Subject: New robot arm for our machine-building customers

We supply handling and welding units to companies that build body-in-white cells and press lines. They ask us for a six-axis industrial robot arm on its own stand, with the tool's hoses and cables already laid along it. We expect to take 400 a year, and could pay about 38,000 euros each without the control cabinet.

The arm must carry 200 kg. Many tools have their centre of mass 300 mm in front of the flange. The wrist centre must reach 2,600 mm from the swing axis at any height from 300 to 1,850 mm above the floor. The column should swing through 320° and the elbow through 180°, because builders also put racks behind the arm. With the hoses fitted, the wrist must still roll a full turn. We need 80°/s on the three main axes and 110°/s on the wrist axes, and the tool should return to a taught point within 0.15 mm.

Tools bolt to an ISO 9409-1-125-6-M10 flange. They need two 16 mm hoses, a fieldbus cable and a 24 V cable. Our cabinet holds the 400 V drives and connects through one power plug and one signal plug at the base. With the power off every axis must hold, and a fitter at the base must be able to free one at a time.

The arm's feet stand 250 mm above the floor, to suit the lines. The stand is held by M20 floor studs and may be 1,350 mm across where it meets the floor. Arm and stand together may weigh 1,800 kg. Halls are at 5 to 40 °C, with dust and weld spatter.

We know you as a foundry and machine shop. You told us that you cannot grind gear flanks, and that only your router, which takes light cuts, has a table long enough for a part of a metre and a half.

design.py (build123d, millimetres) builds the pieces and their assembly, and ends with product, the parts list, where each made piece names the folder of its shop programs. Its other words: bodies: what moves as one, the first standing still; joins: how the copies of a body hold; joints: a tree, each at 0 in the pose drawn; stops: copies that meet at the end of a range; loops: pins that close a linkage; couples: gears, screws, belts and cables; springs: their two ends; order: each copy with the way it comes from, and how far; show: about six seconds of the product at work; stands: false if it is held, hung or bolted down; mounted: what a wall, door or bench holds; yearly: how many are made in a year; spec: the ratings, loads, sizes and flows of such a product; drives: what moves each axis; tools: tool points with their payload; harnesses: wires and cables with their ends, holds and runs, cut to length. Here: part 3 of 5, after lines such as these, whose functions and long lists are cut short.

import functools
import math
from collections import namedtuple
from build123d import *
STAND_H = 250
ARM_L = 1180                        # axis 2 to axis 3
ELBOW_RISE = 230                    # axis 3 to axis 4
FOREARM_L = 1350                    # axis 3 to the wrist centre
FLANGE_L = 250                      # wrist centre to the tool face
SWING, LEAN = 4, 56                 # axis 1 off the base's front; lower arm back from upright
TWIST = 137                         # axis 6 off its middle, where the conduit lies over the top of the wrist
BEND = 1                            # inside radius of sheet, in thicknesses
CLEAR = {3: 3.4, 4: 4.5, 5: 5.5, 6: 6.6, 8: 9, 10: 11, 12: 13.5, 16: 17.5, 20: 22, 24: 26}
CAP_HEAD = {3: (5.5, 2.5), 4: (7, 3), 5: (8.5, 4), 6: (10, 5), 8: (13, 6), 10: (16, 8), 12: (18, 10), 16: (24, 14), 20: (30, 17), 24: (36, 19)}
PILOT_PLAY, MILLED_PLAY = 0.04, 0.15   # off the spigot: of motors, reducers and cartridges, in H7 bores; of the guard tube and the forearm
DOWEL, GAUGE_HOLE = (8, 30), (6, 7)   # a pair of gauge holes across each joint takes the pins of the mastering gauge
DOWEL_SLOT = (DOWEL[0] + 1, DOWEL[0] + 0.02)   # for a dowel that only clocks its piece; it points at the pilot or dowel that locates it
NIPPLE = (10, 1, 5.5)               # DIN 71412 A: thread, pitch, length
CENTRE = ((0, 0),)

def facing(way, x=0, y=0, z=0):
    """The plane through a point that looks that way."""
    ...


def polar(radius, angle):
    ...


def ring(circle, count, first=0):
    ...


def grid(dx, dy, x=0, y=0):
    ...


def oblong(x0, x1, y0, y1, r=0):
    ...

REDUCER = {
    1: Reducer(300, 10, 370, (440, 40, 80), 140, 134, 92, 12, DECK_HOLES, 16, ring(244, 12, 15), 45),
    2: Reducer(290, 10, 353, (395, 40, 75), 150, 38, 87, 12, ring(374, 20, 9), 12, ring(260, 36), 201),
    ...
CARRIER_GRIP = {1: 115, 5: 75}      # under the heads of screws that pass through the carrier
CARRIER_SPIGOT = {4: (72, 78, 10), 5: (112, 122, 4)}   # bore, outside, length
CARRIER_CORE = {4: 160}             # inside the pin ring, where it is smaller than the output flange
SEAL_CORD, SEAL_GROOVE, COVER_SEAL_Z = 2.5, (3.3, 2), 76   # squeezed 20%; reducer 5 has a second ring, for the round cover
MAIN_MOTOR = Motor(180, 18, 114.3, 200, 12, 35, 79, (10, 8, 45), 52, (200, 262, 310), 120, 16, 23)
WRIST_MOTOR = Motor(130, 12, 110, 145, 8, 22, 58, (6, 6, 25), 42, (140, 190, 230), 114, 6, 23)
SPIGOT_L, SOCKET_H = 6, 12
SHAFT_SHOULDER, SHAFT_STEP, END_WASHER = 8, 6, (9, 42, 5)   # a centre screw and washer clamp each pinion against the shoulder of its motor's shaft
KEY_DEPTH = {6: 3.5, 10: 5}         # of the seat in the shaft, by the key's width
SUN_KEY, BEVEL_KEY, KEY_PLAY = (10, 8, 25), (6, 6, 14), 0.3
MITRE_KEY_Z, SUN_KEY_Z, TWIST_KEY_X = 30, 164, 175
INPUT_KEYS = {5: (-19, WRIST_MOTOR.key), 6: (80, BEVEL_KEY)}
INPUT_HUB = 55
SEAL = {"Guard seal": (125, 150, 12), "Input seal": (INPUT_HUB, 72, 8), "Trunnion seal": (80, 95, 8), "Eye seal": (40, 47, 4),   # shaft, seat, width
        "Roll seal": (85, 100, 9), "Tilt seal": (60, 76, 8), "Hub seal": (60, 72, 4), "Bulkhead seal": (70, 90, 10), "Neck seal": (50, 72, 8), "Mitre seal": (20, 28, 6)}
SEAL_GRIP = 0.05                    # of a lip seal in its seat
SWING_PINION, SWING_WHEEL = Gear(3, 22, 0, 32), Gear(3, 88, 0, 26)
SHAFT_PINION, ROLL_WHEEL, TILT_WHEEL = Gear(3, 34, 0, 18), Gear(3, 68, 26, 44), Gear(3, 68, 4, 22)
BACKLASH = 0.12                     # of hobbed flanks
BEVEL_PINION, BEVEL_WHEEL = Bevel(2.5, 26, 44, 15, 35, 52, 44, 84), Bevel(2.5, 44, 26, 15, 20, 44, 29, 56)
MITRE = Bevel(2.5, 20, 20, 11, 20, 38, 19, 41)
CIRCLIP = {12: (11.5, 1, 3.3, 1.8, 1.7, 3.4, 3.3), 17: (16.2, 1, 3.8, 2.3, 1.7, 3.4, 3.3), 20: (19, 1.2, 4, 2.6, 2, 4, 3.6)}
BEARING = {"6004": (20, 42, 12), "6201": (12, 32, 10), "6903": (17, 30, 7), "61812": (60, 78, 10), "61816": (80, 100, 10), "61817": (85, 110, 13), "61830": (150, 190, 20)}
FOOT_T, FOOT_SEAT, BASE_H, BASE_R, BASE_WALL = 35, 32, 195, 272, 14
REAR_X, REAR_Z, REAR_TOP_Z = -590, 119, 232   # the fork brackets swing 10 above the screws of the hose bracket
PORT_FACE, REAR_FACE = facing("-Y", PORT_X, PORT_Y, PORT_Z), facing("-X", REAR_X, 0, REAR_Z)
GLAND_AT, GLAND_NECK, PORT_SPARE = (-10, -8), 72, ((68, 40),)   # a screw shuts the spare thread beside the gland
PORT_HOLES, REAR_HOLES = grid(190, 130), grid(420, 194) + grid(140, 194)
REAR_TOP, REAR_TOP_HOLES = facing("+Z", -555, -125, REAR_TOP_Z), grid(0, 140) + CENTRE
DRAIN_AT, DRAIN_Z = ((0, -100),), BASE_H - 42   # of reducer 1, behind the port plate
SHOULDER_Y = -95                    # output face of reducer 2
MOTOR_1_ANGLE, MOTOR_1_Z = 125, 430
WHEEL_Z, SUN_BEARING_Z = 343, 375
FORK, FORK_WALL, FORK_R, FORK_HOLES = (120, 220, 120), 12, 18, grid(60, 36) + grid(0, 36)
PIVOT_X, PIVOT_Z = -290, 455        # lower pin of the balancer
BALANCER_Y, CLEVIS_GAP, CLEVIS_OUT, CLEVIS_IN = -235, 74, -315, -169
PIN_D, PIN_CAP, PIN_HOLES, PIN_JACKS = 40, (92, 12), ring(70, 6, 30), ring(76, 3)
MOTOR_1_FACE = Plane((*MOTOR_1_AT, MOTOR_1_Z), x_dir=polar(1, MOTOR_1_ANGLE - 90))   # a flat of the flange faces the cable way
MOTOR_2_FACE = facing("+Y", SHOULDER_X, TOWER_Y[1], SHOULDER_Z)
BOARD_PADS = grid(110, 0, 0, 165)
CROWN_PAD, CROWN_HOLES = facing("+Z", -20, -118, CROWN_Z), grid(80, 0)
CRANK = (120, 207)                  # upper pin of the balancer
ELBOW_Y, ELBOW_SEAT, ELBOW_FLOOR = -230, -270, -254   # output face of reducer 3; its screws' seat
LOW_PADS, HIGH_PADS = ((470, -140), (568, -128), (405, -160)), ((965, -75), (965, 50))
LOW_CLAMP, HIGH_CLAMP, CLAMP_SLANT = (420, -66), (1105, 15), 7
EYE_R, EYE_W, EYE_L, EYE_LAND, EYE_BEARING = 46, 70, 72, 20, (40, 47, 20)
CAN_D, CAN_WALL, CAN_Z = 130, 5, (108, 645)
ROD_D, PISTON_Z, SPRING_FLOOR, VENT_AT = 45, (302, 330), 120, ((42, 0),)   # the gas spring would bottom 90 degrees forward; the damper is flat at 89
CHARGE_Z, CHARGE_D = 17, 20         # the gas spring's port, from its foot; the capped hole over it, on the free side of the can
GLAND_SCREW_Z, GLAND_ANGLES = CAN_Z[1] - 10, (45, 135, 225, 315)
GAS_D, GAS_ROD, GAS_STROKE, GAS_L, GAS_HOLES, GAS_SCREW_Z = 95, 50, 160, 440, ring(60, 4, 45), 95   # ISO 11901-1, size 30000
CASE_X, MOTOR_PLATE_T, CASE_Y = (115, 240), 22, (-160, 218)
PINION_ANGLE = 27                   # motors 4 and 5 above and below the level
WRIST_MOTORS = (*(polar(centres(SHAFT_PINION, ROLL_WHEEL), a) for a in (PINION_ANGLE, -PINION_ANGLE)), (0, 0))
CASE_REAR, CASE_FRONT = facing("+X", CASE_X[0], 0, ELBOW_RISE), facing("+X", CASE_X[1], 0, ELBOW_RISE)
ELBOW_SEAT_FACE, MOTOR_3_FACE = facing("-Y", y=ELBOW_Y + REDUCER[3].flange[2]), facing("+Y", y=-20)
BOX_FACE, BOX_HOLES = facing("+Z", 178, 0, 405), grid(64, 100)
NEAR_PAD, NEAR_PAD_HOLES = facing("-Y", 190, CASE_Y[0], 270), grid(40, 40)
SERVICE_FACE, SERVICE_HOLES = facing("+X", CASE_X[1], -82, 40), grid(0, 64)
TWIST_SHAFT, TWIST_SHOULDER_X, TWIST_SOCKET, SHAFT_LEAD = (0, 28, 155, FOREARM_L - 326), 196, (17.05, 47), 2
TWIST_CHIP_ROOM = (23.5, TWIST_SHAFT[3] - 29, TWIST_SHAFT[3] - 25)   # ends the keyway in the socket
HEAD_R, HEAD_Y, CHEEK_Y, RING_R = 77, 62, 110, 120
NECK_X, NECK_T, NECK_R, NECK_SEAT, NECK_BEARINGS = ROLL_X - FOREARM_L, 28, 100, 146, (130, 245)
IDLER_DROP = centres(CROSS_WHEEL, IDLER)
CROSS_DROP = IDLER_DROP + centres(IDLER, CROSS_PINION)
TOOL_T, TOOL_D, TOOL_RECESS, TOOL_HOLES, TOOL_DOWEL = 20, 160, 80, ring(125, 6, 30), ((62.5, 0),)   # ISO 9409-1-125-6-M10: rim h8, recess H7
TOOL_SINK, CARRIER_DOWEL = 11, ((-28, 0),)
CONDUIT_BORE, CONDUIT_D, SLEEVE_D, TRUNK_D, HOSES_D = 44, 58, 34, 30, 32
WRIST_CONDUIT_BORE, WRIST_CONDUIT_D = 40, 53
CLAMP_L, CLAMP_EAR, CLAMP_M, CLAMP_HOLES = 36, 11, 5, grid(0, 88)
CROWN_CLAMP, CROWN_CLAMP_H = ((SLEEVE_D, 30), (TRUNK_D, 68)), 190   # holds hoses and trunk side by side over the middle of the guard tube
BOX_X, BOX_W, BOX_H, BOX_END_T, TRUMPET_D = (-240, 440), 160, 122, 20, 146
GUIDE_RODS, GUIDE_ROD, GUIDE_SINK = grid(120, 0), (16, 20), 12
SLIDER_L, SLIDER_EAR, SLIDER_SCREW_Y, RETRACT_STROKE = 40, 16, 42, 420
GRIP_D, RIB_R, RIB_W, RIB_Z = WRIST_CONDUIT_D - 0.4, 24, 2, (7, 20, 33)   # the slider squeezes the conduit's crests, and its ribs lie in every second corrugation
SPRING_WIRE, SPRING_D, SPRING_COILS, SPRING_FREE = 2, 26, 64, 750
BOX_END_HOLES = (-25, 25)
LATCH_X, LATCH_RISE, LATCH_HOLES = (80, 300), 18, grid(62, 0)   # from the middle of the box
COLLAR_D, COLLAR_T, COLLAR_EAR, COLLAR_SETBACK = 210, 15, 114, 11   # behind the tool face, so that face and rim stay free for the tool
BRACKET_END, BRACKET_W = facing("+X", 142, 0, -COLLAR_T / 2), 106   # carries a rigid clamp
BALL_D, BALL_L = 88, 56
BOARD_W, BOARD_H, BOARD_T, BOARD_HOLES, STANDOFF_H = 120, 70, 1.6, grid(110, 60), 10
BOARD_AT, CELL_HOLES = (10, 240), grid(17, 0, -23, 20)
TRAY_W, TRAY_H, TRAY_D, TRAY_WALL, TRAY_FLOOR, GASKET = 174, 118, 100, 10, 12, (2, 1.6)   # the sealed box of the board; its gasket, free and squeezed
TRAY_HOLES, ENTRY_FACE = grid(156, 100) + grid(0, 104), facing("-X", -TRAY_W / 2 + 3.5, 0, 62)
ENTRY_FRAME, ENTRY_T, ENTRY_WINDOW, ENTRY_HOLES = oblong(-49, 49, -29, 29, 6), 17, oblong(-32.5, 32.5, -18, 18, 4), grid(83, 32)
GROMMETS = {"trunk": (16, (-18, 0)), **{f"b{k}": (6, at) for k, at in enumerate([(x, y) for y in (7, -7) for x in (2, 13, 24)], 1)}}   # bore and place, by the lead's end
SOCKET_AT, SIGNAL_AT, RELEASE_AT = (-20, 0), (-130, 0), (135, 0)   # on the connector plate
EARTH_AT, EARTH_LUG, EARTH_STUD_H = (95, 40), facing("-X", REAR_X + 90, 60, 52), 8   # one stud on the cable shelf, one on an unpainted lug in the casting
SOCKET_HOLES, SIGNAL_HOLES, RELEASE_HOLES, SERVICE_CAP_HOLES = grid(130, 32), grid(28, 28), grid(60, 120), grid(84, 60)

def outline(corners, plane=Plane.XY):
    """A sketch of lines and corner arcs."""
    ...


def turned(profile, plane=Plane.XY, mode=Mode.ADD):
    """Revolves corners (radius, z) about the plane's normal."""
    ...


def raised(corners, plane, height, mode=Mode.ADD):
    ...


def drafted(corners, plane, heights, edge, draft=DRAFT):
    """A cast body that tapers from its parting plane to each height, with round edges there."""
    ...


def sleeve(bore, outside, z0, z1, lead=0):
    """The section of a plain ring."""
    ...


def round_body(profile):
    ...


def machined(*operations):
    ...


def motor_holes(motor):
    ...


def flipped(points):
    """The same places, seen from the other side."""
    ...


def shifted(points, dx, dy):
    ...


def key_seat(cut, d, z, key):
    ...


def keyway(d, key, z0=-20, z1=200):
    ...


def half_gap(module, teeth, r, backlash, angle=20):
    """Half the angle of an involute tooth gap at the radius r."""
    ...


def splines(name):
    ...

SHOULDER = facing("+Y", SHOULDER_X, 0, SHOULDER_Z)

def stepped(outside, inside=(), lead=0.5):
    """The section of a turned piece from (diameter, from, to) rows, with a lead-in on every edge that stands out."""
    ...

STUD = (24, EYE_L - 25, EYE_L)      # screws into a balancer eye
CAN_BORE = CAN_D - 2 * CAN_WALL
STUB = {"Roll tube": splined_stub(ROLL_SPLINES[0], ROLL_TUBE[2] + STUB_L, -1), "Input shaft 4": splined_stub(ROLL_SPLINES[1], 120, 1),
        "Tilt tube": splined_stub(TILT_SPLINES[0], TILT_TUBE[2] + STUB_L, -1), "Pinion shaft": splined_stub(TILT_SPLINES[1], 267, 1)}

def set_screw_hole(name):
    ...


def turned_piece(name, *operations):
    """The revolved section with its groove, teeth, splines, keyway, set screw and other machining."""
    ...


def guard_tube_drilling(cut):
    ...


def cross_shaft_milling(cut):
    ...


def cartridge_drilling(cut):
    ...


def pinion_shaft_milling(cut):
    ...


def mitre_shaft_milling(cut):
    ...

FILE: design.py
def tool_flange_milling(cut):
    face = facing("+Z", z=TOOL_T)
    cut.seat("counterbores", face.offset(-TOOL_SINK), 17, TOOL_SINK, REDUCER[6].out_holes)
    cut.drill("screws", face.offset(-TOOL_SINK), REDUCER[6].out_holes, CLEAR[10], TOOL_T - TOOL_SINK)
    cut.tap("tool screws", face, TOOL_HOLES, 10, TOOL_T, through=True)
    cut.ream("tool dowel", face, TOOL_DOWEL, 10, TOOL_T)
    cut.dowel_slot("carrier dowel", facing("+Z", *CARRIER_DOWEL[0], TOOL_T - 8), *DOWEL_SLOT, TOOL_T - 7.5)


def balancer_pin_milling(cut):
    cut.seat("counterbores", facing("+Z", z=6), 11, 6, PIN_HOLES)
    cut.drill("screws", facing("+Z", z=6), PIN_HOLES, CLEAR[6], 6)
    cut.tap("jacking holes", facing("+Z", z=PIN_CAP[1]), PIN_JACKS, 6, PIN_CAP[1], through=True)


def balancer_pin_drilling(cut):
    middle = CLEVIS_OUT - BALANCER_Y    # the grease comes out between the eye's two bearings
    cut.grease_way("grease way", facing("+Z", z=PIN_CAP[1]), PIN_CAP[1] - middle + 3)
    cut.drill("grease outlet", facing("+X", PIN_D / 2, 0, middle), CENTRE, 4, PIN_D / 2)


GLAND_FACES = [Plane(Rot(0, 0, angle) * facing("+X", CAN_D / 2, 0, GLAND_SCREW_Z).location) for angle in GLAND_ANGLES]
CHARGE_FACE = facing("-Y", 0, -CAN_D / 2, SPRING_FLOOR + CHARGE_Z)


def balancer_head_milling(cut):
    seat = facing("-Z", z=GAS_SCREW_Z)
    cut.seat("counterbores", seat, 14, GAS_SCREW_Z - EYE_L, GAS_HOLES)
    cut.drill("screws", seat, GAS_HOLES, CLEAR[8], SPRING_FLOOR - GAS_SCREW_Z)


def balancer_rod_drilling(cut):
    cut.tap("stud of the gas spring", facing("+Z", z=PISTON_Z[1]), CENTRE, 8, 14)


def balancer_piston_drilling(cut):
    cut.drill("vent", facing("-Z", z=PISTON_Z[0]), VENT_AT, 6, 28)


def balancer_gland_drilling(cut):
    cut.drill("vent", facing("+Z", z=CAN_Z[1] + 6), VENT_AT, 6, 24)
    for plane in GLAND_FACES:
        cut.tap("screw", plane.offset(-CAN_WALL - 0.2), CENTRE, 8, 17)


def balancer_can_drilling(cut):
    cut.drill("way to the charging port", CHARGE_FACE, CENTRE, CHARGE_D, CAN_WALL + 2)
    for plane in GLAND_FACES:
        cut.drill("screw", plane, CENTRE, CLEAR[8], CAN_WALL + 1)


def make_balancer_can():
    with BuildPart() as part:
        turned(sleeve(CAN_BORE, CAN_D, *CAN_Z))
        machined(balancer_can_drilling)
    return part.part


EYE_OUTLINE = ((-EYE_R, -EYE_R, EYE_R), (EYE_R, -EYE_R, EYE_R), (EYE_R, EYE_L, 10), (-EYE_R, EYE_L, 10))
EYE_SIDE = facing("-Y", y=-EYE_W / 2)


def balancer_eye_milling(cut):
    seat = (EYE_BEARING[1] - 0.05, (EYE_W - EYE_LAND) / 2, 0)   # tight, for a drawn cup
    cut.bore("far bearing seat", facing("+Y", y=EYE_W / 2), [seat])
    cut.bore("near bearing seat and land", EYE_SIDE, [seat, (PIN_D + 1, (EYE_W + EYE_LAND) / 2 + 0.5, 0)], lead=0.5)
    cut.tap("stud", facing("+Z", z=EYE_L), CENTRE, STUD[0], 29)


def make_balancer_eye():
    with BuildPart() as part:
        raised(EYE_OUTLINE, EYE_SIDE, -EYE_W)
        machined(balancer_eye_milling)
    return part.part


def twist_shaft_milling(cut):
    key_seat(cut, 20, TWIST_KEY_X, WRIST_MOTOR.key)


def make_roll_tube():
    return turned_piece("Roll tube")


def make_tilt_tube():
    return turned_piece("Tilt tube")


def make_twist_shaft():
    """Floats 1 mm each way between the coupling and the mitre shaft, and carries torque only."""
    (_, d, rear, front), socket, lead = TWIST_SHAFT, TWIST_SOCKET[0] / 2, SHAFT_LEAD
    with BuildPart() as part:
        turned(((0, rear), (10 - lead, rear), (10, rear + lead), (10, TWIST_SHOULDER_X), (d / 2, TWIST_SHOULDER_X), (d / 2, front),
                (socket + lead, front), (socket, front - lead), (socket, front - TWIST_SOCKET[1]), (0, front - TWIST_SOCKET[1])))
        turned(sleeve(0, *TWIST_CHIP_ROOM), mode=Mode.SUBTRACT)
        keyway(TWIST_SOCKET[0], WRIST_MOTOR.key, TWIST_CHIP_ROOM[1], front)
        machined(twist_shaft_milling)
    return part.part


def make_mitre_shaft():
    return turned_piece("Mitre shaft", mitre_shaft_milling)


def make_pinion_spacer():
    return turned_piece("Pinion spacer")


def make_end_washer():
    return turned_piece("End washer")


def make_guard_tube():
    return turned_piece("Guard tube", guard_tube_drilling)


def make_swing_wheel():
    return turned_piece("Swing wheel")


def make_swing_pinion():
    return turned_piece("Swing pinion")


def make_shaft_pinion():
    return turned_piece("Shaft pinion")


def make_roll_wheel():
    return turned_piece("Roll wheel")


def make_tilt_wheel():
    return turned_piece("Tilt wheel")


def make_cross_wheel():
    return turned_piece("Cross wheel")


def make_cross_pinion():
    return turned_piece("Cross pinion")


def make_idler():
    return turned_piece("Idler")


def make_idler_pin():
    return turned_piece("Idler pin")


def make_cross_shaft():
    return turned_piece("Cross shaft", cross_shaft_milling)


def make_cartridge():
    return turned_piece("Cartridge", cartridge_drilling)


def make_pinion_shaft():
    return turned_piece("Pinion shaft", pinion_shaft_milling)


def make_coupling():
    return turned_piece("Coupling")


def make_tool_flange():
    return turned_piece("Tool flange", tool_flange_milling)


def make_balancer_pin():
    return turned_piece("Balancer pin", balancer_pin_milling, balancer_pin_drilling)


def make_balancer_head():
    return turned_piece("Balancer head", balancer_head_milling)


def make_balancer_gland():
    return turned_piece("Balancer gland", balancer_gland_drilling)


def make_balancer_rod():
    return turned_piece("Balancer rod", balancer_rod_drilling)


def make_balancer_piston():
    return turned_piece("Balancer piston", balancer_piston_drilling)


def make_trumpet():
    return turned_piece("Trumpet")


# ---------------------------------------------------------------- plates and brackets
# A flat plate: thickness, outline, holes as (diameter, places), threads as (size, places), windows.
Flat = namedtuple("Flat", "t corners holes threads windows", defaults=((), ()))
SLANTED_HOLES = ring(2 * CLAMP_HOLES[1][1], 2, 90 + CLAMP_SLANT)
SHELF_HOLES = grid(60, 0, SOCKET_AT[0], -76)
SERVICE_CAP_AT, SERVICE_GROMMET, ELBOW_CLAMP = (72, 0), (22, [(345, 12)]), (152, 72)
TRAY_RIM, TRAY_MOUTH = (oblong(by - TRAY_W / 2, TRAY_W / 2 - by, by - TRAY_H / 2, TRAY_H / 2 - by, r) for by, r in ((2, 8), (2 + TRAY_WALL, 14)))
FLAT = {
    "Connector plate": Flat(4, oblong(-224, 224, -108, 108, 8), ((7, REAR_HOLES), (22, [SIGNAL_AT]), (5.5, SHELF_HOLES)),
                            ((4, shifted(SOCKET_HOLES, *SOCKET_AT) + shifted(SIGNAL_HOLES, *SIGNAL_AT) + shifted(RELEASE_HOLES, *RELEASE_AT)),),
                            (shifted(oblong(-56, 56, -18, 18, 3), *SOCKET_AT), shifted(oblong(-23, 23, -53, 53, 3), *RELEASE_AT))),
    "Port plate": Flat(4, oblong(-107, 107, -78, 78, 6), ((7, PORT_HOLES), (63, [GLAND_AT])), ((5, PORT_SPARE),)),
    "Board cover": Flat(3, TRAY_RIM, ((CLEAR[4], TRAY_HOLES),)),
    "Lower clamp plate": Flat(5, ((386, -180, 8), (588, -144, 8), (588, -108, 8), (448, -10, 8), (396, -10, 8)), ((9, LOW_PADS),), ((CLAMP_M, shifted(SLANTED_HOLES, *LOW_CLAMP)),)),
    "Upper clamp plate": Flat(5, ((946, -94, 8), (1128, -66, 8), (1128, 72, 8), (946, 68, 8)), ((9, HIGH_PADS),), ((CLAMP_M, shifted(SLANTED_HOLES, *HIGH_CLAMP)),)),
    "Elbow clamp plate": Flat(6, ((-33, -33, 6), (33, -33, 6), (48, 44, 15), (174, 14, 6), (174, 128, 6), (110, 128, 10), (-33, 56, 10)), ((6.6, NEAR_PAD_HOLES),), ((CLAMP_M, shifted(CLAMP_HOLES, *ELBOW_CLAMP)),)),
    "Service plate": Flat(6, ((-14, -122, 6), (232, -122, 6), (232, -72, 6), (370, -72, 6), (370, 47, 6), (-14, 47, 6)), ((9, SERVICE_HOLES), SERVICE_GROMMET, (6, grid(50, 70, 190, -5) + grid(40, 70, 285, -5))),
                          ((4, shifted(SERVICE_CAP_HOLES, *SERVICE_CAP_AT)),)),
}
# A bent bracket: the path (x, z) of its underside, with square bends; the metal lies to the left. Holes name their leg, and lie along it from its first corner.
Bent = namedtuple("Bent", "t width path holes threads", defaults=((),))
BOX_L = BOX_X[1] - BOX_X[0]
BOX_PATH = ((-BOX_W / 2, BOX_H / 2 - 0.5), (-BOX_W / 2, 0), (BOX_W / 2, 0), (BOX_W / 2, BOX_H / 2 - 0.5))
BOX_SCREWS = ((0, 6.6, grid(0, BOX_L - BOX_END_T, BOX_END_HOLES[1] - 0.5)), (2, 6.6, grid(0, BOX_L - BOX_END_T, BOX_H / 2 - BOX_END_HOLES[1])))
BOX_FLOOR_HOLES = tuple((BOX_W / 2 + y, sum(BOX_X) / 2 - BOX_FACE.origin.X - x) for x, y in BOX_HOLES)
SPRING_L = BOX_L - 2 * BOX_END_T - SLIDER_L
SLIDE_STOP_X = BOX_X[0] + BOX_END_T + SLIDER_L + RETRACT_STROKE + 3
BENT = {
    "Cable shelf": Bent(5, 108, ((0, -34), (0, 0), (235, 0)), (), ((0, 5, grid(0, 60, 11)), (1, CLAMP_M, shifted(CLAMP_HOLES, 212, 0) + (EARTH_AT,)))),
    "Hose bracket": Bent(4, 230, ((0, 0), (355, 0), (355, -140)), ((0, 9, [(85 - y, 95) for _, y in REAR_TOP_HOLES]), (1, 6.6, grid(0, 130, 26, 10)))),
    "Crown bracket": Bent(5, 106, ((0, 0), (87, 0), (87, CROWN_CLAMP_H + 20)), ((0, 9, grid(0, 80, 18)),), ((1, CLAMP_M, shifted(CLAMP_HOLES, CROWN_CLAMP_H, 0)),)),
    "Box tray": Bent(3, BOX_L, BOX_PATH, (*BOX_SCREWS, (1, 9, BOX_FLOOR_HOLES)), ((0, 3, [(LATCH_HOLES[1][0] - LATCH_RISE - 0.5, -x) for x in LATCH_X]),)),
    "Box lid": Bent(3, BOX_L, BOX_PATH, BOX_SCREWS, ((0, 3, [(LATCH_HOLES[1][0] + LATCH_RISE - 0.5, x) for x in LATCH_X]),)),
    "Slide stop": Bent(3, 120, ((0, 18), (0, 0), (45, 0)), ((1, 9, grid(0, 2 * BOX_HOLES[-1][1], SLIDE_STOP_X - BOX_FACE.origin.X - BOX_HOLES[-1][0])),)),
}


def flat_plate(name):
    plate = FLAT[name]
    with BuildPart() as part:
        with BuildSketch():
            add(outline(plate.corners))
            for window in plate.windows:
                add(outline(window), mode=Mode.SUBTRACT)
            for d, points in plate.holes + plate.threads:
                with Locations(*points):
                    Circle(d / 2, mode=Mode.SUBTRACT)
        extrude(amount=plate.t, dir=(0, 0, 1))
    return part.part


def leg(name, k):
    """The underside of a bracket's leg, looking into the metal."""
    (x0, z0), (x1, z1) = BENT[name].path[k:k + 2]
    return Plane((x0, 0, z0), x_dir=(x1 - x0, 0, z1 - z0), z_dir=(z0 - z1, 0, x1 - x0))


def bent_bracket(name):
    t, width, path, holes, threads = BENT[name]
    legs = [leg(name, k) for k in range(len(path) - 1)]
    under, over = [], []
    for k, (x, z) in enumerate(path):
        a, b = legs[max(k - 1, 0)], legs[min(k, len(legs) - 1)]
        out, fold = (a.z_dir if a is b else a.z_dir + b.z_dir) * t, round(a.z_dir.dot(b.x_dir))
        under.append((x, z, {0: 0, 1: (BEND + 1) * t, -1: BEND * t}[fold]))
        over.append((x + out.X, z + out.Z, {0: 0, 1: BEND * t, -1: (BEND + 1) * t}[fold]))
    with BuildPart() as part:
        raised(under + over[::-1], Plane.XZ.offset(-width / 2), width)
        machined(lambda cut: [cut.drill("holes", legs[k].offset(t), points, d, t) for k, d, points in holes + threads])
    return part.part


FORK_TOP = facing("+Y", -38, FORK[2] / 2)
FORK_CLAMPS = ((0, 57 - FORK[1]), (0, -57))   # conduit outside, harness inside


def fork_bracket_milling(cut):
    cut.pocket("fork window", facing("+Z", z=FORK[1]), oblong(-44, 44, -26, 26, 20), FORK_WALL + 1)
    cut.drill("screws", facing("-Z"), FORK_HOLES, CLEAR[12], FORK_WALL)
    cut.tap("clamp screws", FORK_TOP, [p for at in FORK_CLAMPS for p in shifted(CLAMP_HOLES, *at)], CLAMP_M, FORK_WALL + 2)


def make_fork_bracket():
    length, depth, height = FORK
    with BuildPart() as part:
        raised(oblong(-height / 2, height / 2, 0, depth, FORK_R), Plane.YZ.offset(-length / 2), length)
        raised(oblong(FORK_WALL - height / 2, height / 2 - FORK_WALL, FORK_WALL, depth - FORK_WALL, FORK_R - FORK_WALL), Plane.YZ.offset(-length / 2), length, Mode.SUBTRACT)
        machined(fork_bracket_milling)
    return part.part


BOX_END = oblong(3.2 - BOX_W / 2, BOX_W / 2 - 3.2, 3.2 - BOX_H / 2, BOX_H / 2 - 3.2, 6)


def box_end_milling(cut):
    cut.bore("trumpet seat", Plane.XY, [(90, BOX_END_T + 0.5, 84)])
    r = GUIDE_ROD[1] / 2 + 0.1
    for at in GUIDE_RODS:
        cut.pocket("rod seat", facing("-Z", *at, -BOX_END_T), oblong(-r, r, -r, r, r), GUIDE_SINK)


def box_end_drilling(cut):
    for way, side in (("+X", 1), ("-X", -1)):
        cut.tap("screws", facing(way, side * BOX_END[1][0], 0, -BOX_END_T / 2), [(y, 0) for y in BOX_END_HOLES], 6, 19)


def make_box_end():
    with BuildPart() as part:
        raised(BOX_END, Plane.XY, -BOX_END_T)
        machined(box_end_milling, box_end_drilling)
    return part.part


SLIDER_OUTLINE = ((0, -49), (SLIDER_EAR, -49, 3), (SLIDER_EAR, -31, 6), (46, -31, 16), (54, -16, 10), (74, -16, 14), (74, 16, 14), (54, 16, 10), (46, 31, 16), (SLIDER_EAR, 31, 6), (SLIDER_EAR, 49, 3), (0, 49),
                  (0, RIB_R), (RIB_R, RIB_R, RIB_R), (RIB_R, -RIB_R, RIB_R), (0, -RIB_R))
SLIDER_FACE = facing("+X", SLIDER_EAR, 0, SLIDER_L / 2)


def slider_half_milling(cut):
    cut.seat("guide, before boring", Plane.XY.offset(-0.5), GUIDE_ROD[1], SLIDER_L + 0.5, GUIDE_RODS[1:])
    cut.bore("guide", Plane.XY.offset(SLIDER_L), [(GUIDE_ROD[1] + 0.3, SLIDER_L + 0.5, GUIDE_ROD[1])], GUIDE_RODS[1:], lead=0.5)


def slider_half_grooving(cut):
    flanks = (-0.5, *(z + side * RIB_W / 2 for z in RIB_Z for side in (-1, 1)), SLIDER_L + 0.5)
    for z0, z1 in zip(flanks[::2], flanks[1::2]):
        cut.groove("grip between the ribs", Plane.XY.offset(z0), GRIP_D, z1 - z0, 2 * RIB_R)


def slider_half_drilling(cut):
    cut.drill("clamp screw", SLIDER_FACE, [(SLIDER_SCREW_Y, 0)], CLEAR[6], SLIDER_EAR)
    cut.tap("clamp thread", SLIDER_FACE, [(-SLIDER_SCREW_Y, 0)], 6, SLIDER_EAR, through=True)


def make_slider_half():
    with BuildPart() as part:
        raised(SLIDER_OUTLINE, Plane.XY, SLIDER_L)
        machined(slider_half_milling, slider_half_grooving, slider_half_drilling)
    return part.part


GUIDE_ROD_ENDS = (0.5 - GUIDE_SINK, SLIDER_L + SPRING_L + GUIDE_SINK - 0.5)


def make_guide_rod():
    return round_body(sleeve(*GUIDE_ROD, *GUIDE_ROD_ENDS))


def make_retract_spring():
    return round_body(sleeve(SPRING_D - 2 * SPRING_WIRE, SPRING_D, 0, SPRING_L))


COLLAR_GAP, EAR_T = 1, 13


def collar_half_drilling(cut):
    cut.drill("clamp screw", facing("+X", COLLAR_GAP + EAR_T, COLLAR_EAR, -COLLAR_T / 2), CENTRE, CLEAR[8], EAR_T)
    cut.tap("clamp thread", facing("+X", COLLAR_GAP + EAR_T, -COLLAR_EAR, -COLLAR_T / 2), CENTRE, 8, EAR_T, through=True)


def flange_bracket_drilling(cut):
    cut.tap("conduit clamp", BRACKET_END, [(y, 0) for _, y in CLAMP_HOLES], CLAMP_M, 12)


def collar_outline(arm=False):
    with BuildSketch() as sketch:
        Circle(COLLAR_D / 2)
        Rectangle(2 * (COLLAR_GAP + EAR_T), 2 * COLLAR_EAR + 20)
        if arm:
            Rectangle(BRACKET_END.origin.X, BRACKET_W, align=(Align.MIN, Align.CENTER))
        Circle(TOOL_D / 2, mode=Mode.SUBTRACT)
        with Locations((COLLAR_GAP, 0)):
            Rectangle(COLLAR_D, 2 * COLLAR_D, align=(Align.MAX, Align.CENTER), mode=Mode.SUBTRACT)
    return sketch.sketch


def make_collar_half():
    with BuildPart() as part:
        extrude(collar_outline(), COLLAR_T, dir=(0, 0, -1))
        machined(collar_half_drilling)
    return part.part


def make_flange_bracket():
    """The collar's other half, with the arm for the conduit clamp."""
    with BuildPart() as part:
        extrude(collar_outline(arm=True), COLLAR_T, dir=(0, 0, -1))
        machined(collar_half_drilling, flange_bracket_drilling)
    return part.part


TRAY_FEET = shifted(BOARD_PADS, -BOARD_AT[0], -BOARD_AT[1])

@functools.cache
def board_tray_skin():
    with BuildPart() as part:
        add(drafted(oblong(-TRAY_W / 2, TRAY_W / 2, -TRAY_H / 2, TRAY_H / 2, 10), Plane.XY.offset(-3), [TRAY_D + 6], 0, 1.1))
        for x, y in TRAY_FEET:   # the grease drain of axis 2 lies free between the two ears
            add(drafted(oblong(x - 16, x + 16, y - 16, 0, 12), Plane.XY.offset(-3), [TRAY_FLOOR + 3], 2))
    return part.part


def board_tray_room():
    return drafted(TRAY_MOUTH, Plane.XY.offset(TRAY_D + 3), [TRAY_FLOOR - TRAY_D - 3, 25], 4, 1.1)


def board_tray_milling(cut):
    rim, size = Plane.XY.offset(TRAY_D), oblong(-TRAY_W / 2, TRAY_W / 2, TRAY_FEET[0][1] - 16, TRAY_H / 2)
    cut.face("back", facing("-Z"), flipped(size), 4)
    cut.drill("feet", facing("-Z"), flipped(TRAY_FEET), CLEAR[8], TRAY_FLOOR)
    cut.face("rim", rim, size, 4)
    cut.tap("cover screws", rim, TRAY_HOLES, 4, 10)
    cut.pocket("seat of the entry frame", ENTRY_FACE.offset(4), oblong(-66, 66, -30, 30, 10), 4)
    cut.pocket("entry", ENTRY_FACE, ENTRY_WINDOW, TRAY_WALL + 1)
    cut.tap("entry frame screws", ENTRY_FACE, ENTRY_HOLES, 4, 7)


def board_tray_drilling(cut):
    cut.tap("standoffs", Plane.XY.offset(TRAY_FLOOR), BOARD_HOLES, 3, 7)


def make_board_tray():
    with BuildPart() as part:
        add(board_tray_skin())
        add(board_tray_room(), mode=Mode.SUBTRACT)
        machined(board_tray_milling, board_tray_drilling)
    return part.part


def make_board_gasket():
    with BuildPart() as part:
        raised(TRAY_RIM, Plane.XY, GASKET[0])
        raised(TRAY_MOUTH, Plane.XY, GASKET[0], Mode.SUBTRACT)
        machined(lambda cut: cut.drill("screws", facing("-Z"), TRAY_HOLES, CLEAR[4], GASKET[0]))
    return part.part


def make_encoder_board():
    with BuildPart() as part:
        with BuildSketch():
            Rectangle(BOARD_W, BOARD_H)
            with Locations(*BOARD_HOLES, *CELL_HOLES):
                Circle(1.6, mode=Mode.SUBTRACT)
        extrude(amount=BOARD_T)
    return part.part


def make_connector_plate():
    return flat_plate("Connector plate")


def make_port_plate():
    return flat_plate("Port plate")


def make_lower_clamp_plate():
    return flat_plate("Lower clamp plate")


def make_upper_clamp_plate():
    return flat_plate("Upper clamp plate")


def make_elbow_clamp_plate():
    return flat_plate("Elbow clamp plate")


def make_service_plate():
    return flat_plate("Service plate")


def make_cable_shelf():
    return bent_bracket("Cable shelf")


def make_hose_bracket():
    return bent_bracket("Hose bracket")


def make_crown_bracket():
    return bent_bracket("Crown bracket")


def make_slide_stop():
    return bent_bracket("Slide stop")


def make_box_tray():
    return bent_bracket("Box tray")


def make_box_lid():
    return bent_bracket("Box lid")


def make_board_cover():
    return flat_plate("Board cover")


# ---------------------------------------------------------------- bought units
def make_reducer_case(axis):
    """The pin ring of a two-stage cycloidal reducer; discs, cranks, main bearings and lip seal lie inside the unit."""
    r = REDUCER[axis]
    (d, z0, z1), core = r.flange, CARRIER_CORE.get(axis, r.carrier)
    with BuildPart() as part:
        turned(stepped([(r.body - PILOT_PLAY, r.proud, z0), r.flange, (r.body - PILOT_PLAY, z1, r.length)],
                       [(r.carrier + 0.06, r.proud, 0.35 * r.length), (core - 4, 0.35 * r.length, 0.65 * r.length), (core + 0.06, 0.65 * r.length, r.length)], 0.8))
        for seal in (r.seal, COVER_SEAL_Z) if axis == 5 else (r.seal,):
            turned(sleeve(r.body - 2 * SEAL_GROOVE[1], r.body + 1, seal - SEAL_GROOVE[0] / 2, seal + SEAL_GROOVE[0] / 2), mode=Mode.SUBTRACT)
        machined(lambda cut: cut.drill("screws", Plane.XY.offset(z1), r.case_holes, r.case_m if axis == 1 else CLEAR[r.case_m], z1 - z0))
    return part.part


def make_reducer_carrier(axis):
    r = REDUCER[axis]
    d, core, waist = r.carrier - PILOT_PLAY, CARRIER_CORE.get(axis, r.carrier) - PILOT_PLAY, (0.35 * r.length - 0.05, 0.65 * r.length + 0.05)
    inside = {1: [(r.bore, 0, 100), (162.1, 100, r.length)], 2: [(r.bore, 0, r.length - 48), (58, r.length - 48, r.length)], 3: [(r.bore, 0, r.length - 48), (58, r.length - 48, r.length)],
              4: [(SEAL["Hub seal"][1], 0, 8), (r.bore + 0.1, 8, 19.9), (r.bore + 8, 19.9, 30.1), (r.bore + 0.1, 30.1, r.length)]}
    with BuildPart() as part:
        turned(stepped([(d, 0, waist[0]), (core - 5, *waist), (core, waist[1], r.length)], inside.get(axis, [(r.bore, 0, 19.9), (r.bore + 8, 19.9, 30.1), (r.bore, 30.1, r.length)])))
        if axis in CARRIER_SPIGOT:
            bore, outside, length = CARRIER_SPIGOT[axis]
            turned(sleeve(bore, outside - PILOT_PLAY, -length, 2, 0.5))
        if axis == 1:
            machined(lambda cut: cut.drill("grease way", Plane.XY.offset(r.length), DRAIN_AT, 10, r.length))
        if axis == 6:
            machined(lambda cut: cut.ream("dowel", facing("-Z"), CARRIER_DOWEL, DOWEL[0], 20))
        if axis in CARRIER_GRIP:
            seat = Plane.XY.offset(CARRIER_GRIP[axis])
            machined(lambda cut: cut.drill("screws", seat, r.out_holes, CLEAR[r.out_m], CARRIER_GRIP[axis]), lambda cut: cut.seat("heads", seat, CAP_HEAD[r.out_m][0] + 1, 40, r.out_holes))
        else:
            machined(lambda cut: cut.drill("threads", facing("-Z"), r.out_holes, r.out_m, 2.2 * r.out_m))
    return part.part


def make_reducer_cap(axis):
    """Closes the case, and carries the far end of the input shaft."""
    r = REDUCER[axis]
    end = r.length
    with BuildPart() as part:
        turned(stepped([(r.body - PILOT_PLAY, end, end + 2), (r.carrier + 12, end + 2, end + 4), (28, end + 4, end + 7)], [(r.carrier + 2, end, end + 1), (12, end + 1, end + 7)]))
        machined(lambda cut: cut.drill("grease ways", Plane.XY.offset(end + 4), ring(80, 6), 20, 4))
    return part.part


def make_centre_gear():
    """The hollow input of reducer 1."""
    with BuildPart() as part:
        turned(stepped([(162, 100.1, WHEEL_Z - BASE_H), (150, WHEEL_Z - BASE_H, SUN_BEARING_Z + 20 - BASE_H)], [(130, 100.1, SUN_BEARING_Z + 20 - BASE_H)]))
        machined(lambda cut: key_seat(cut, 150, SUN_KEY_Z, SUN_KEY))
    return part.part


INPUT_SCREW_Z = -160


def make_input_gear():
    """Sits on a motor's shaft and reaches the three planets of reducer 2 or 3."""
    m = MAIN_MOTOR
    with BuildPart() as part:
        turned(stepped([(36, -170, -88), (INPUT_HUB, -88, -SHAFT_SHOULDER - 1)], [(15, -170, INPUT_SCREW_Z), (9, INPUT_SCREW_Z, -m.shaft_l), (m.shaft, -m.shaft_l, -SHAFT_SHOULDER - 1)]))
        keyway(m.shaft, m.key, -m.shaft_l, 0)
    return part.part


def make_input_shaft(axis):
    stub = STUB["Input shaft 4"]
    rows = {4: [(60, 3, 20), (67, 20, 30), (60, 30, 102), (SEAL["Bulkhead seal"][0], 102, 120), *stub.rows],
            5: [(20.025, -32.5, -6), (29.9, -6, 20), (37, 20, 30), (29.9, 30, 85), (11.9, 85, 91)], 6: [(29.9, 5, 20), (37, 20, 30), (29.9, 30, 69), (20, 69, 90.5)]}[axis]
    with BuildPart() as part:
        turned(stepped(rows, [(53, 3, stub.teeth.z1)] if axis == 4 else ()))
        if axis == 4:
            d, z0, z1 = stub.groove
            turned(sleeve(d, d + 6, z0, z1), mode=Mode.SUBTRACT)
            splines("Input shaft 4")
        else:
            machined(lambda cut: key_seat(cut, 20, *INPUT_KEYS[axis]))
    return part.part


def motor_section(m):
    a, b = m.square / 2 - 2, m.circle / 2 / math.sqrt(2) - CAP_HEAD[m.m][0] / 2 - 4
    return [(*tuple(Vector(x, y).rotate(Axis.Z, 90 * q))[:2], r) for q in range(4) for x, y, r in ((a, b - 6, 4), (b, b, 9), (b - 6, a, 4))]


def motor_sockets(m):
    """Power on the brake housing, feedback on the encoder cap."""
    return [Vector(0, m.square / 2 + SOCKET_H, (a + b) / 2) for a, b in zip(m.lengths, m.lengths[1:])]


def make_motor_stator(m):
    half, length, neck = m.square / 2, m.lengths[0], (m.shaft + SHAFT_STEP) / 2 + 0.04
    with BuildPart() as part:
        raised(oblong(-half, half, -half, half, 14), Plane.XY, m.flange)
        raised(motor_section(m), Plane.XY.offset(m.flange), length - m.flange)
        turned(sleeve(0, m.spigot - PILOT_PLAY, -SPIGOT_L, 2, 0.8))
        turned(((0, -10), (neck, -10), (neck, 29.9), (0.56 * half, 29.9), (0.56 * half, length - 19.9), (10.04, length - 19.9), (10.04, length), (0, length)), mode=Mode.SUBTRACT)
        turned(sleeve(m.seal - 0.8, m.seal + 2 * SEAL_GROOVE[0] - 0.8, 0, SEAL_GROOVE[1]), mode=Mode.SUBTRACT)
        machined(lambda cut: cut.drill("screws", Plane.XY.offset(m.flange), motor_holes(m), CLEAR[m.m], m.flange))
    return part.part


def make_motor_rotor(m):
    with BuildPart() as part:
        turned(stepped([(m.shaft, -m.shaft_l, -SHAFT_SHOULDER), (m.shaft + SHAFT_STEP, -SHAFT_SHOULDER, 30), (0.55 * m.square, 30, m.lengths[0] - 20), (20, m.lengths[0] - 20, m.lengths[1] + 15)]))
        machined(lambda cut: key_seat(cut, m.shaft, -m.key_at, m.key), lambda cut: cut.drill("centre thread", facing("-Z", z=-m.shaft_l), CENTRE, 8, 22))
    return part.part


def make_motor_brake(m):
    with BuildPart() as part:
        raised(motor_section(m), Plane.XY.offset(m.lengths[0]), m.lengths[1] - m.lengths[0])
        chamfer(part.faces().sort_by(Axis.Z)[0].edges() + part.faces().sort_by(Axis.Z)[-1].edges(), 1.5)
        turned(sleeve(0, 21, 0, m.lengths[1]), mode=Mode.SUBTRACT)
        turned(sleeve(0, m.socket + 3, -SOCKET_H - 4, 0, 0.5), facing("+Y", *motor_sockets(m)[0]))
    return part.part


def make_motor_encoder(m):
    with BuildPart() as part:
        turned(((10.5, m.lengths[1]), (0.38 * m.square, m.lengths[1]), (0.37 * m.square, m.lengths[2], 6), (0, m.lengths[2]), (0, m.lengths[1] + 17), (10.5, m.lengths[1] + 17)))
        turned(sleeve(0, 16, -0.3 * m.square, 0, 0.5), facing("+Y", *motor_sockets(m)[1]))
    return part.part


def make_gas_spring_tube():
    length = GAS_L - GAS_STROKE - 1
    with BuildPart() as part:
        turned(stepped([(GAS_D, 0, length)], [(0, 0, 30), (GAS_ROD + 0.06, 30, length)], 1))
        machined(lambda cut: cut.drill("threads", facing("-Z"), GAS_HOLES, 8, 13), lambda cut: cut.drill("charging port G1/8", facing("-Y", 0, -GAS_D / 2, CHARGE_Z), CENTRE, 9.7, 8))
    return part.part


def make_gas_spring_rod():
    with BuildPart() as part:
        turned(sleeve(0, GAS_ROD, 0, GAS_STROKE + 50, 1))
        machined(lambda cut: cut.drill("thread", facing("-Z"), CENTRE, 8, 12))
    return part.part


def make_charging_cap():
    r = CHARGE_D / 2
    return round_body(((r - 2, 0), (r - 2, -9), (r - 0.6, -9), (r + 0.4, -CAN_WALL - 1.1), (r - 0.05, -CAN_WALL - 1.1), (r - 0.05, 0), (r + 2, 0), (r + 2, 1.5, 1), (0, 1.5), (0, 0)))


def make_earth_stud():
    with BuildPart() as part:
        with BuildSketch():
            RegularPolygon(5, 6, major_radius=False)
        extrude(amount=EARTH_STUD_H)
        turned(sleeve(0, 5, -5, 0))
    return part.part


def make_bevel_gear(g):
    cone = math.atan2(g.teeth, g.mate)
    heel, virtual = g.module * g.teeth / 2 / math.sin(cone), g.teeth / math.cos(cone)
    toe = 1 - g.face / heel

    def point(height, share=1.0, across=0.0):
        return Vector(heel * math.sin(cone) + height * math.cos(cone), across, heel * math.cos(cone) - height * math.sin(cone)) * share

    edge = [point(-1.6 * g.module, toe), point(g.module, toe), point(g.module), point(-2.2 * g.module)]
    pitch = g.module * virtual / 2
    flank = [polar(r, half_gap(g.module, virtual, r, 2 * BACKLASH)) for r in (pitch + k * g.module for k in (-1.25, -0.6, 0, 0.55, 1.2))]
    gap = [(x - pitch, y) for x, y in (*flank, *flipped(flank))]
    with BuildPart() as part:
        turned(((g.bore / 2, g.front), (edge[0].X - 1, g.front), *((p.X, p.Z) for p in edge), (g.hub / 2, edge[3].Z), (g.hub / 2, g.back - 1), (g.bore / 2 + 3.4, g.back - 1), (g.bore / 2 + 3.4, g.back), (g.bore / 2, g.back)))
        keyway(g.bore, BEVEL_KEY)
        if g is MITRE:
            machined(set_screw_hole("Mitre gear"))
        space = loft([Face(Wire.make_polygon([point(h, share, y) for h, y in gap])) for share in (toe - 0.03, 1.03)], ruled=True, mode=Mode.PRIVATE)
        with PolarLocations(0, g.teeth):
            add(space, mode=Mode.SUBTRACT)
    return part.part


def make_bearing_ring(code, outer):
    bore, outside, width = BEARING[code]
    split = bore + 0.32 * (outside - bore)
    r, row = split / 2, (0.3 * width, 0.7 * width)
    balls = (outside - bore) / 5 if code.startswith("618") else 0
    with BuildPart() as part:
        turned(sleeve(split + 0.06, outside, 0, width, 0.3) if outer else sleeve(bore, split, 0, width))
        if balls and outer:
            turned(oblong(r, r + balls + 0.03, row[0] - 0.03, row[1] + 0.03), mode=Mode.SUBTRACT)
        elif balls:
            turned(oblong(r - 1, r + balls, *row))
    return part.part


def make_lip_seal(name):
    shaft, seat, width = SEAL[name]
    return make_ring(shaft, seat + SEAL_GRIP, width)


def make_ring(bore, outside, width):
    """A washer, bush or needle cup."""
    return round_body(sleeve(bore, outside, 0, width))


def make_o_ring(bore):
    with BuildPart() as part:
        Torus((bore + SEAL_CORD) / 2, SEAL_CORD / 2)
    return part.part


def make_circlip(shaft):
    """DIN 471, sprung into its groove."""
    groove, thickness, lug, back, hole, wide, gap = CIRCLIP[shaft]
    inner, across = groove / 2, (gap + wide) / 2
    with BuildPart() as part:
        with BuildSketch() as flat:
            with Locations((0, 0.2 * back)):
                Circle(inner + 0.8 * back)
            with Locations(*grid(2 * across, 0, 0, -0.6 * inner)):
                Rectangle(wide, inner + lug, align=(Align.CENTER, Align.MAX))
            Circle(inner + lug, mode=Mode.INTERSECT)
            Circle(inner, mode=Mode.SUBTRACT)
            Rectangle(gap, inner + 2 * lug, align=(Align.CENTER, Align.MAX), mode=Mode.SUBTRACT)
            fillet(flat.vertices(), 0.15 * back)
            with Locations(*grid(2 * across, 0, 0, -math.sqrt((inner + lug - hole) ** 2 - across**2))):
                Circle(hole / 2, mode=Mode.SUBTRACT)
        extrude(amount=thickness)
    return part.part


def make_snap_ring(bore, outside, width):
    with BuildPart() as part:
        add(make_ring(bore, outside, width))
        raised(oblong(-2.5 * width, 2.5 * width, 0, outside), Plane.XY, width, Mode.SUBTRACT)
    return part.part


def make_grease_nipple():
    m, _, length = NIPPLE
    with BuildPart() as part:
        with BuildSketch():
            RegularPolygon(5.5, 6, major_radius=False)
        extrude(amount=3)
        turned(((1.25, -length), (m / 2 - 0.6, -length), (m / 2, 0.6 - length), (m / 2, 1), (3, 3), (2.45, 4.4), (2.45, 5.8), (3.25, 6.8), (3.25, 7.9), (1.6, 10.5), (0, 10.5), (0, 0), (1.25, 0)))
    return part.part


def make_lid_latch():
    with BuildPart() as part:
        raised(oblong(-37, 37, -13, 13, 4), Plane.XY, 4)
        raised(((-25, 2), (25, 2), (25, 16, 5), (4, 16, 10), (-25, 8, 2)), Plane.XZ.offset(-11), 22)
        machined(lambda cut: cut.drill("screws", Plane.XY.offset(4), LATCH_HOLES, CLEAR[3], 4))
    return part.part


def make_eye_bolt():
    with BuildPart() as part:
        turned(((0, -36), (10, -36), (12, -34), (12, 0), (25, 0), (25, 8), (11, 18), (0, 18)))
        with Locations((0, 0, 45)):
            Torus(35, 10, rotation=(90, 0, 0))
    return part.part


def make_key(key):
    """DIN 6885, form A; the origin lies on the shaft's surface."""
    width, height, length = key
    with BuildPart() as part:
        with BuildSketch(Plane.XY.offset(-KEY_DEPTH[width])):
            SlotOverall(length, width)
        extrude(amount=height)
    return part.part


def socket_screw(profile, top, flats, depth):
    with BuildPart() as part:
        turned(profile)
        with BuildSketch(Plane.XY.offset(top)):
            RegularPolygon(flats / 2, 6, major_radius=False)
        extrude(amount=-depth, mode=Mode.SUBTRACT)
    return part.part


def make_cap_screw(m, length):
    head, flats = CAP_HEAD[m]
    return socket_screw(((0, -length), (m / 2 - 0.6, -length), (m / 2, 0.6 - length), (m / 2, 0), (head / 2, 0), (head / 2, 0.9 * m), (head / 2 - 0.09 * m, m), (0, m)), m, flats, 0.55 * m)


def make_set_screw(m=6, length=8):
    return socket_screw(((0, -length), (m / 2 - 0.6, -length), (m / 2, 0.6 - length), (m / 2, 0), (0, 0)), 0, m / 2, 0.6 * m)


def make_port_plug():
    return socket_screw(((0, -8), (4.4, -8), (5, -7.4), (5, 0), (8, 0), (8, 2.5), (7.5, 3), (0, 3)), 3, 5, 5)


def make_standoff():
    with BuildPart() as part:
        with BuildSketch():
            RegularPolygon(2.75, 6, major_radius=False)
        extrude(amount=STANDOFF_H)
        turned(sleeve(0, 3, -6, 0))
        turned(sleeve(0, 3, STANDOFF_H - 7, STANDOFF_H), mode=Mode.SUBTRACT)
    return part.part


def make_damper(height):
    return round_body(((0, -18), (5, -18), (5, 0), (26, 0), (25, height, 5), (0, height)))


def make_clamp(bores):
    """A hinged polyamide clamp; the conduit runs along x."""
    top = bores[-1][1]
    half, ear = max(bores)[0] / 2 + 8, CLAMP_HOLES[1][1] + 8
    with BuildPart() as part:
        raised(((-ear, 0), (ear, 0), (ear, CLAMP_EAR, 2), (half, CLAMP_EAR), (half, top + half, half - 8), (-half, top + half, half - 8), (-half, CLAMP_EAR), (-ear, CLAMP_EAR, 2)), Plane.YZ.offset(-CLAMP_L / 2), CLAMP_L)
        for d, height in bores:
            end = CLAMP_L / 2
            turned(((0, -end), (d / 2 + 2, -end), (d / 2, 4 - end), (d / 2, end - 4), (d / 2 + 2, end), (0, end)), facing("+X", z=height), Mode.SUBTRACT)
        machined(lambda cut: cut.drill("screws", Plane.XY.offset(CLAMP_EAR), CLAMP_HOLES, CLEAR[CLAMP_M], CLAMP_EAR))
    return part.part


def make_protector():
    r, end = WRIST_CONDUIT_D / 2, BALL_L / 2
    with BuildPart() as part:
        turned(((r, -end), (r + 5, -end), (BALL_D / 2 + 10, 0, BALL_D / 2 - 2), (r + 5, end), (r, end)))
        for x0, x1 in ((r + 3, BALL_D), (-BALL_D, -r - 3)):   # the seam between its halves
            raised(oblong(x0, x1, -0.5, 0.5), Plane.XY.offset(-end), BALL_L, Mode.SUBTRACT)
        machined(lambda cut: cut.seat("screw pockets", facing("+Y", y=6), 9, BALL_D / 2, grid(2 * r + 15, 0)))
    return part.part


def panel_unit(holes, front, rear=None):
    """A flanged unit on a panel; front and rear: width, height, depth, corner radius."""
    x, y = holes[-1]
    with BuildPart() as part:
        raised(oblong(-x - 6, x + 6, -y - 6, y + 6, 5), Plane.XY, 4)
        for w, h, depth, r in filter(None, (front, rear)):
            add(drafted(oblong(-w / 2, w / 2, -h / 2, h / 2, r), Plane.XY, [depth], 1.5, 0))
        machined(lambda cut: cut.drill("screws", Plane.XY.offset(4), holes, CLEAR[4], 4))
    return part.part


def make_power_socket():
    with BuildPart() as part:
        add(panel_unit(SOCKET_HOLES, (118, 43, 28, 5), (108, 34, -20, 3)))
        raised(oblong(-54, 54, -17, 17, 3), Plane.XY.offset(28), -14, Mode.SUBTRACT)
        with BuildSketch(Plane.XY.offset(14)):
            with GridLocations(9, 7, 10, 4):
                Circle(1.25)
        extrude(amount=10)
    return part.part


def make_signal_socket():
    with BuildPart() as part:
        add(panel_unit(SIGNAL_HOLES, (23, 23, 22, 11), (20, 20, -14, 9.5)))
        turned(sleeve(0, 18, 10, 22), mode=Mode.SUBTRACT)
    return part.part


def make_brake_release():
    with BuildPart() as part:
        add(panel_unit(RELEASE_HOLES, (50, 108, 40, 4), (44, 104, -35, 3)))   # the battery lies behind the buttons
        for x, y in grid(22, 64) + grid(22, 0):   # each button lies 6 deep in a well that only a fingertip enters
            turned(((0, 10), (6, 10, 1), (6, 6), (8, 6), (8, 17), (0, 17)), facing("+Z", x, y, 24), Mode.SUBTRACT)
    return part.part


def make_service_cap():
    with BuildPart() as part:
        add(panel_unit(SERVICE_CAP_HOLES, (74, 68, 22, 12)))
        add(drafted(oblong(-26, 26, -25, 25, 8), Plane.XY.offset(22), [16], 4, 5))
    return part.part


def make_hose_gland():
    neck = GLAND_NECK / 2
    with BuildPart() as part:
        turned(((29, -12), (31, -12), (32.1, -4.1), (31.4, -4.1), (31.4, 0), (44, 0), (44, 10), (neck, 10), (neck, 26), (46, 26, 3), (46, 56, 6), (HOSES_D / 2, 56, 3), (HOSES_D / 2, 30), (29, 26)))
        machined(lambda cut: [cut.drill("spare entries, shut by a skin", Plane.XY.offset(56), ring(59, 3, first), d, 20) for d, first in ((16, 70), (9, 10))])
    return part.part


def make_gland_clip():
    r = GLAND_NECK / 2
    with BuildPart() as part:
        turned(sleeve(GLAND_NECK, GLAND_NECK + 1.6, -6, 6))
        raised(oblong(-11.6, -11, 0, r + 2), Plane.XY.offset(-6), 12, Mode.SUBTRACT)   # the band's free end, which runs on under the worm
        raised(oblong(-11, 11, r + 0.2, r + 12, 2), Plane.XY.offset(-6.5), 13)
        with BuildSketch(facing("+X", 11, r + 7)):
            RegularPolygon(3.5, 6, major_radius=False)
        extrude(amount=10)
    return part.part


def make_grommet():
    r, t = SERVICE_GROMMET[0] / 2, FLAT["Service plate"].t
    return round_body(((8, -3, 1), (r, -3), (r + 1.5, 0), (r, 0), (r, t), (r + 4, t), (r + 4, t + 3, 2), (8, t + 3, 1)))


def make_entry_frame():
    with BuildPart() as part:
        add(drafted(ENTRY_FRAME, Plane.XY, [ENTRY_T], 1.5, 0))
        raised(ENTRY_WINDOW, Plane.XY.offset(ENTRY_T), -1.5, Mode.SUBTRACT)
        top = Plane.XY.offset(ENTRY_T)
        machined(lambda cut: [cut.drill("grommet", top, [at], d, ENTRY_T) for d, at in GROMMETS.values()],
                 lambda cut: cut.drill("screws", top, ENTRY_HOLES, CLEAR[4], ENTRY_T), lambda cut: cut.seat("counterbores", top.offset(-2), 8, 2, ENTRY_HOLES))
    return part.part


def make_manifold():
    with BuildPart() as part:
        add(drafted(oblong(-14, 50, -80, 80, 4), Plane.XY, [50], 2, 0))
        machined(lambda cut: cut.drill("threads", facing("-Z"), grid(0, 130), 6, 19))
    return part.part


# ---------------------------------------------------------------- frames
TURN = Pos(0, 0, STAND_H)
BASE = TURN * Rot(0, 0, -SWING)
ARM = TURN * SHOULDER.location * Rot(0, 0, -90 - LEAN)
ELBOW = Pos((ARM * Pos(ARM_L, 0, 0)).position)
WRIST = ELBOW * Pos(FOREARM_L, 0, ELBOW_RISE)
OVER = Rot(180, 0, 0)


def on(frame, plane=Plane.XY, z=0, turn=0):
    return frame * plane.location * Pos(0, 0, z) * Rot(0, 0, turn)


def point(frame, *xyz):
    return [round(v, 3) for v in (frame * Pos(*(xyz or (0, 0, 0)))).position]


def way(frame, *xyz):
    return [round(v, 5) for v in (frame * Pos(*(xyz or (0, 0, 1)))).position - frame.position]


def meshed(turn, gear, mate, direction):
    """The turn at which a mate that stands in that direction meshes with the gear."""
    return direction + 180 - (turn - direction) * gear.teeth / mate.teeth + 180 / mate.teeth


AXIS_4 = on(ELBOW, facing("+X", z=ELBOW_RISE))
GEAR_CASE = on(ELBOW, CASE_REAR)
CASE = {1: on(TURN, z=BASE_H), 2: on(TURN, SHOULDER, SHOULDER_Y), 3: on(ELBOW, facing("+Y"), ELBOW_Y),
        4: on(WRIST, facing("-X", NECK_X)), 5: on(WRIST, facing("-Y"), HEAD_Y), 6: on(WRIST, z=TOOL_T - FLANGE_L)}
CARRIER = {**CASE, 1: on(BASE, z=BASE_H), 2: on(ARM, z=SHOULDER_Y), 3: ARM * Pos(ARM_L, 0, ELBOW_Y)}
SEAT = {1: on(TURN, MOTOR_1_FACE), 2: on(TURN, MOTOR_2_FACE), 3: on(ELBOW, MOTOR_3_FACE),
        **{axis: GEAR_CASE * Pos(*at, -MOTOR_PLATE_T) * OVER for axis, at in zip((4, 5, 6), WRIST_MOTORS)}}
MOTOR = {axis: on(SEAT[axis], turn=turn) for axis, turn in zip(SEAT, (0, 90, -90, -90, -90, 180))}   # the side of the sockets
BEVEL_TURN, TWIST_TURN = 180 / BEVEL_WHEEL.teeth, 180 / MITRE.teeth
ROTOR_TURN = (meshed(0, SWING_WHEEL, SWING_PINION, MOTOR_1_ANGLE) + 90 - MOTOR_1_ANGLE, 0, 0, -meshed(0, ROLL_WHEEL, SHAFT_PINION, PINION_ANGLE), -meshed(0, TILT_WHEEL, SHAFT_PINION, -PINION_ANGLE), -TWIST_TURN)
ROTOR = {axis: on(SEAT[axis], turn=turn) for axis, turn in zip(SEAT, ROTOR_TURN)}
TWIST_LINE, INPUT_5 = on(AXIS_4, turn=TWIST_TURN), on(CASE[5], turn=BEVEL_TURN)
PINION_SHAFT = on(WRIST, facing("-X"))
UPPER, IDLE, LOWER = (on(WRIST, facing("+Y", z=-drop)) for drop in (0, IDLER_DROP, CROSS_DROP))
MITRES = {"twist shaft": on(WRIST, facing("-X"), turn=-TWIST_TURN), "upper shaft": UPPER, "lower shaft": LOWER, "input 6": on(WRIST, facing("-Z", z=-CROSS_DROP), turn=TWIST_TURN)}
TOOL = CASE[6] * OVER
COLLAR = on(TOOL, z=TOOL_T - COLLAR_SETBACK, turn=-TWIST)
LOW_PIN, HIGH_PIN = Vector(point(TURN, PIVOT_X, BALANCER_Y, PIVOT_Z)), Vector(point(ARM, *CRANK, BALANCER_Y))
ROD, CAN = (Plane(a, x_dir=Vector(0, 1, 0).cross(b - a), z_dir=b - a).location for a, b in ((LOW_PIN, HIGH_PIN), (HIGH_PIN, LOW_PIN)))
PANEL, PORT = on(BASE, REAR_FACE, 4), on(BASE, PORT_FACE, 4)
SHELF = BASE * Pos(REAR_X + 5, SOCKET_AT[0], REAR_Z + 53) * OVER
EARTHS = {"earth": on(SHELF, leg("Cable shelf", 1), 5) * Pos(*EARTH_AT), "base earth": on(BASE, EARTH_LUG)}
HOSE_BRACKET = on(BASE, REAR_TOP, turn=-90) * Pos(-85, -95)
MANIFOLD = on(HOSE_BRACKET, leg("Hose bracket", 1)) * Pos(26, 10) * OVER
CROWN_BRACKET = on(TURN, CROWN_PAD, turn=90) * Pos(-18, 0)
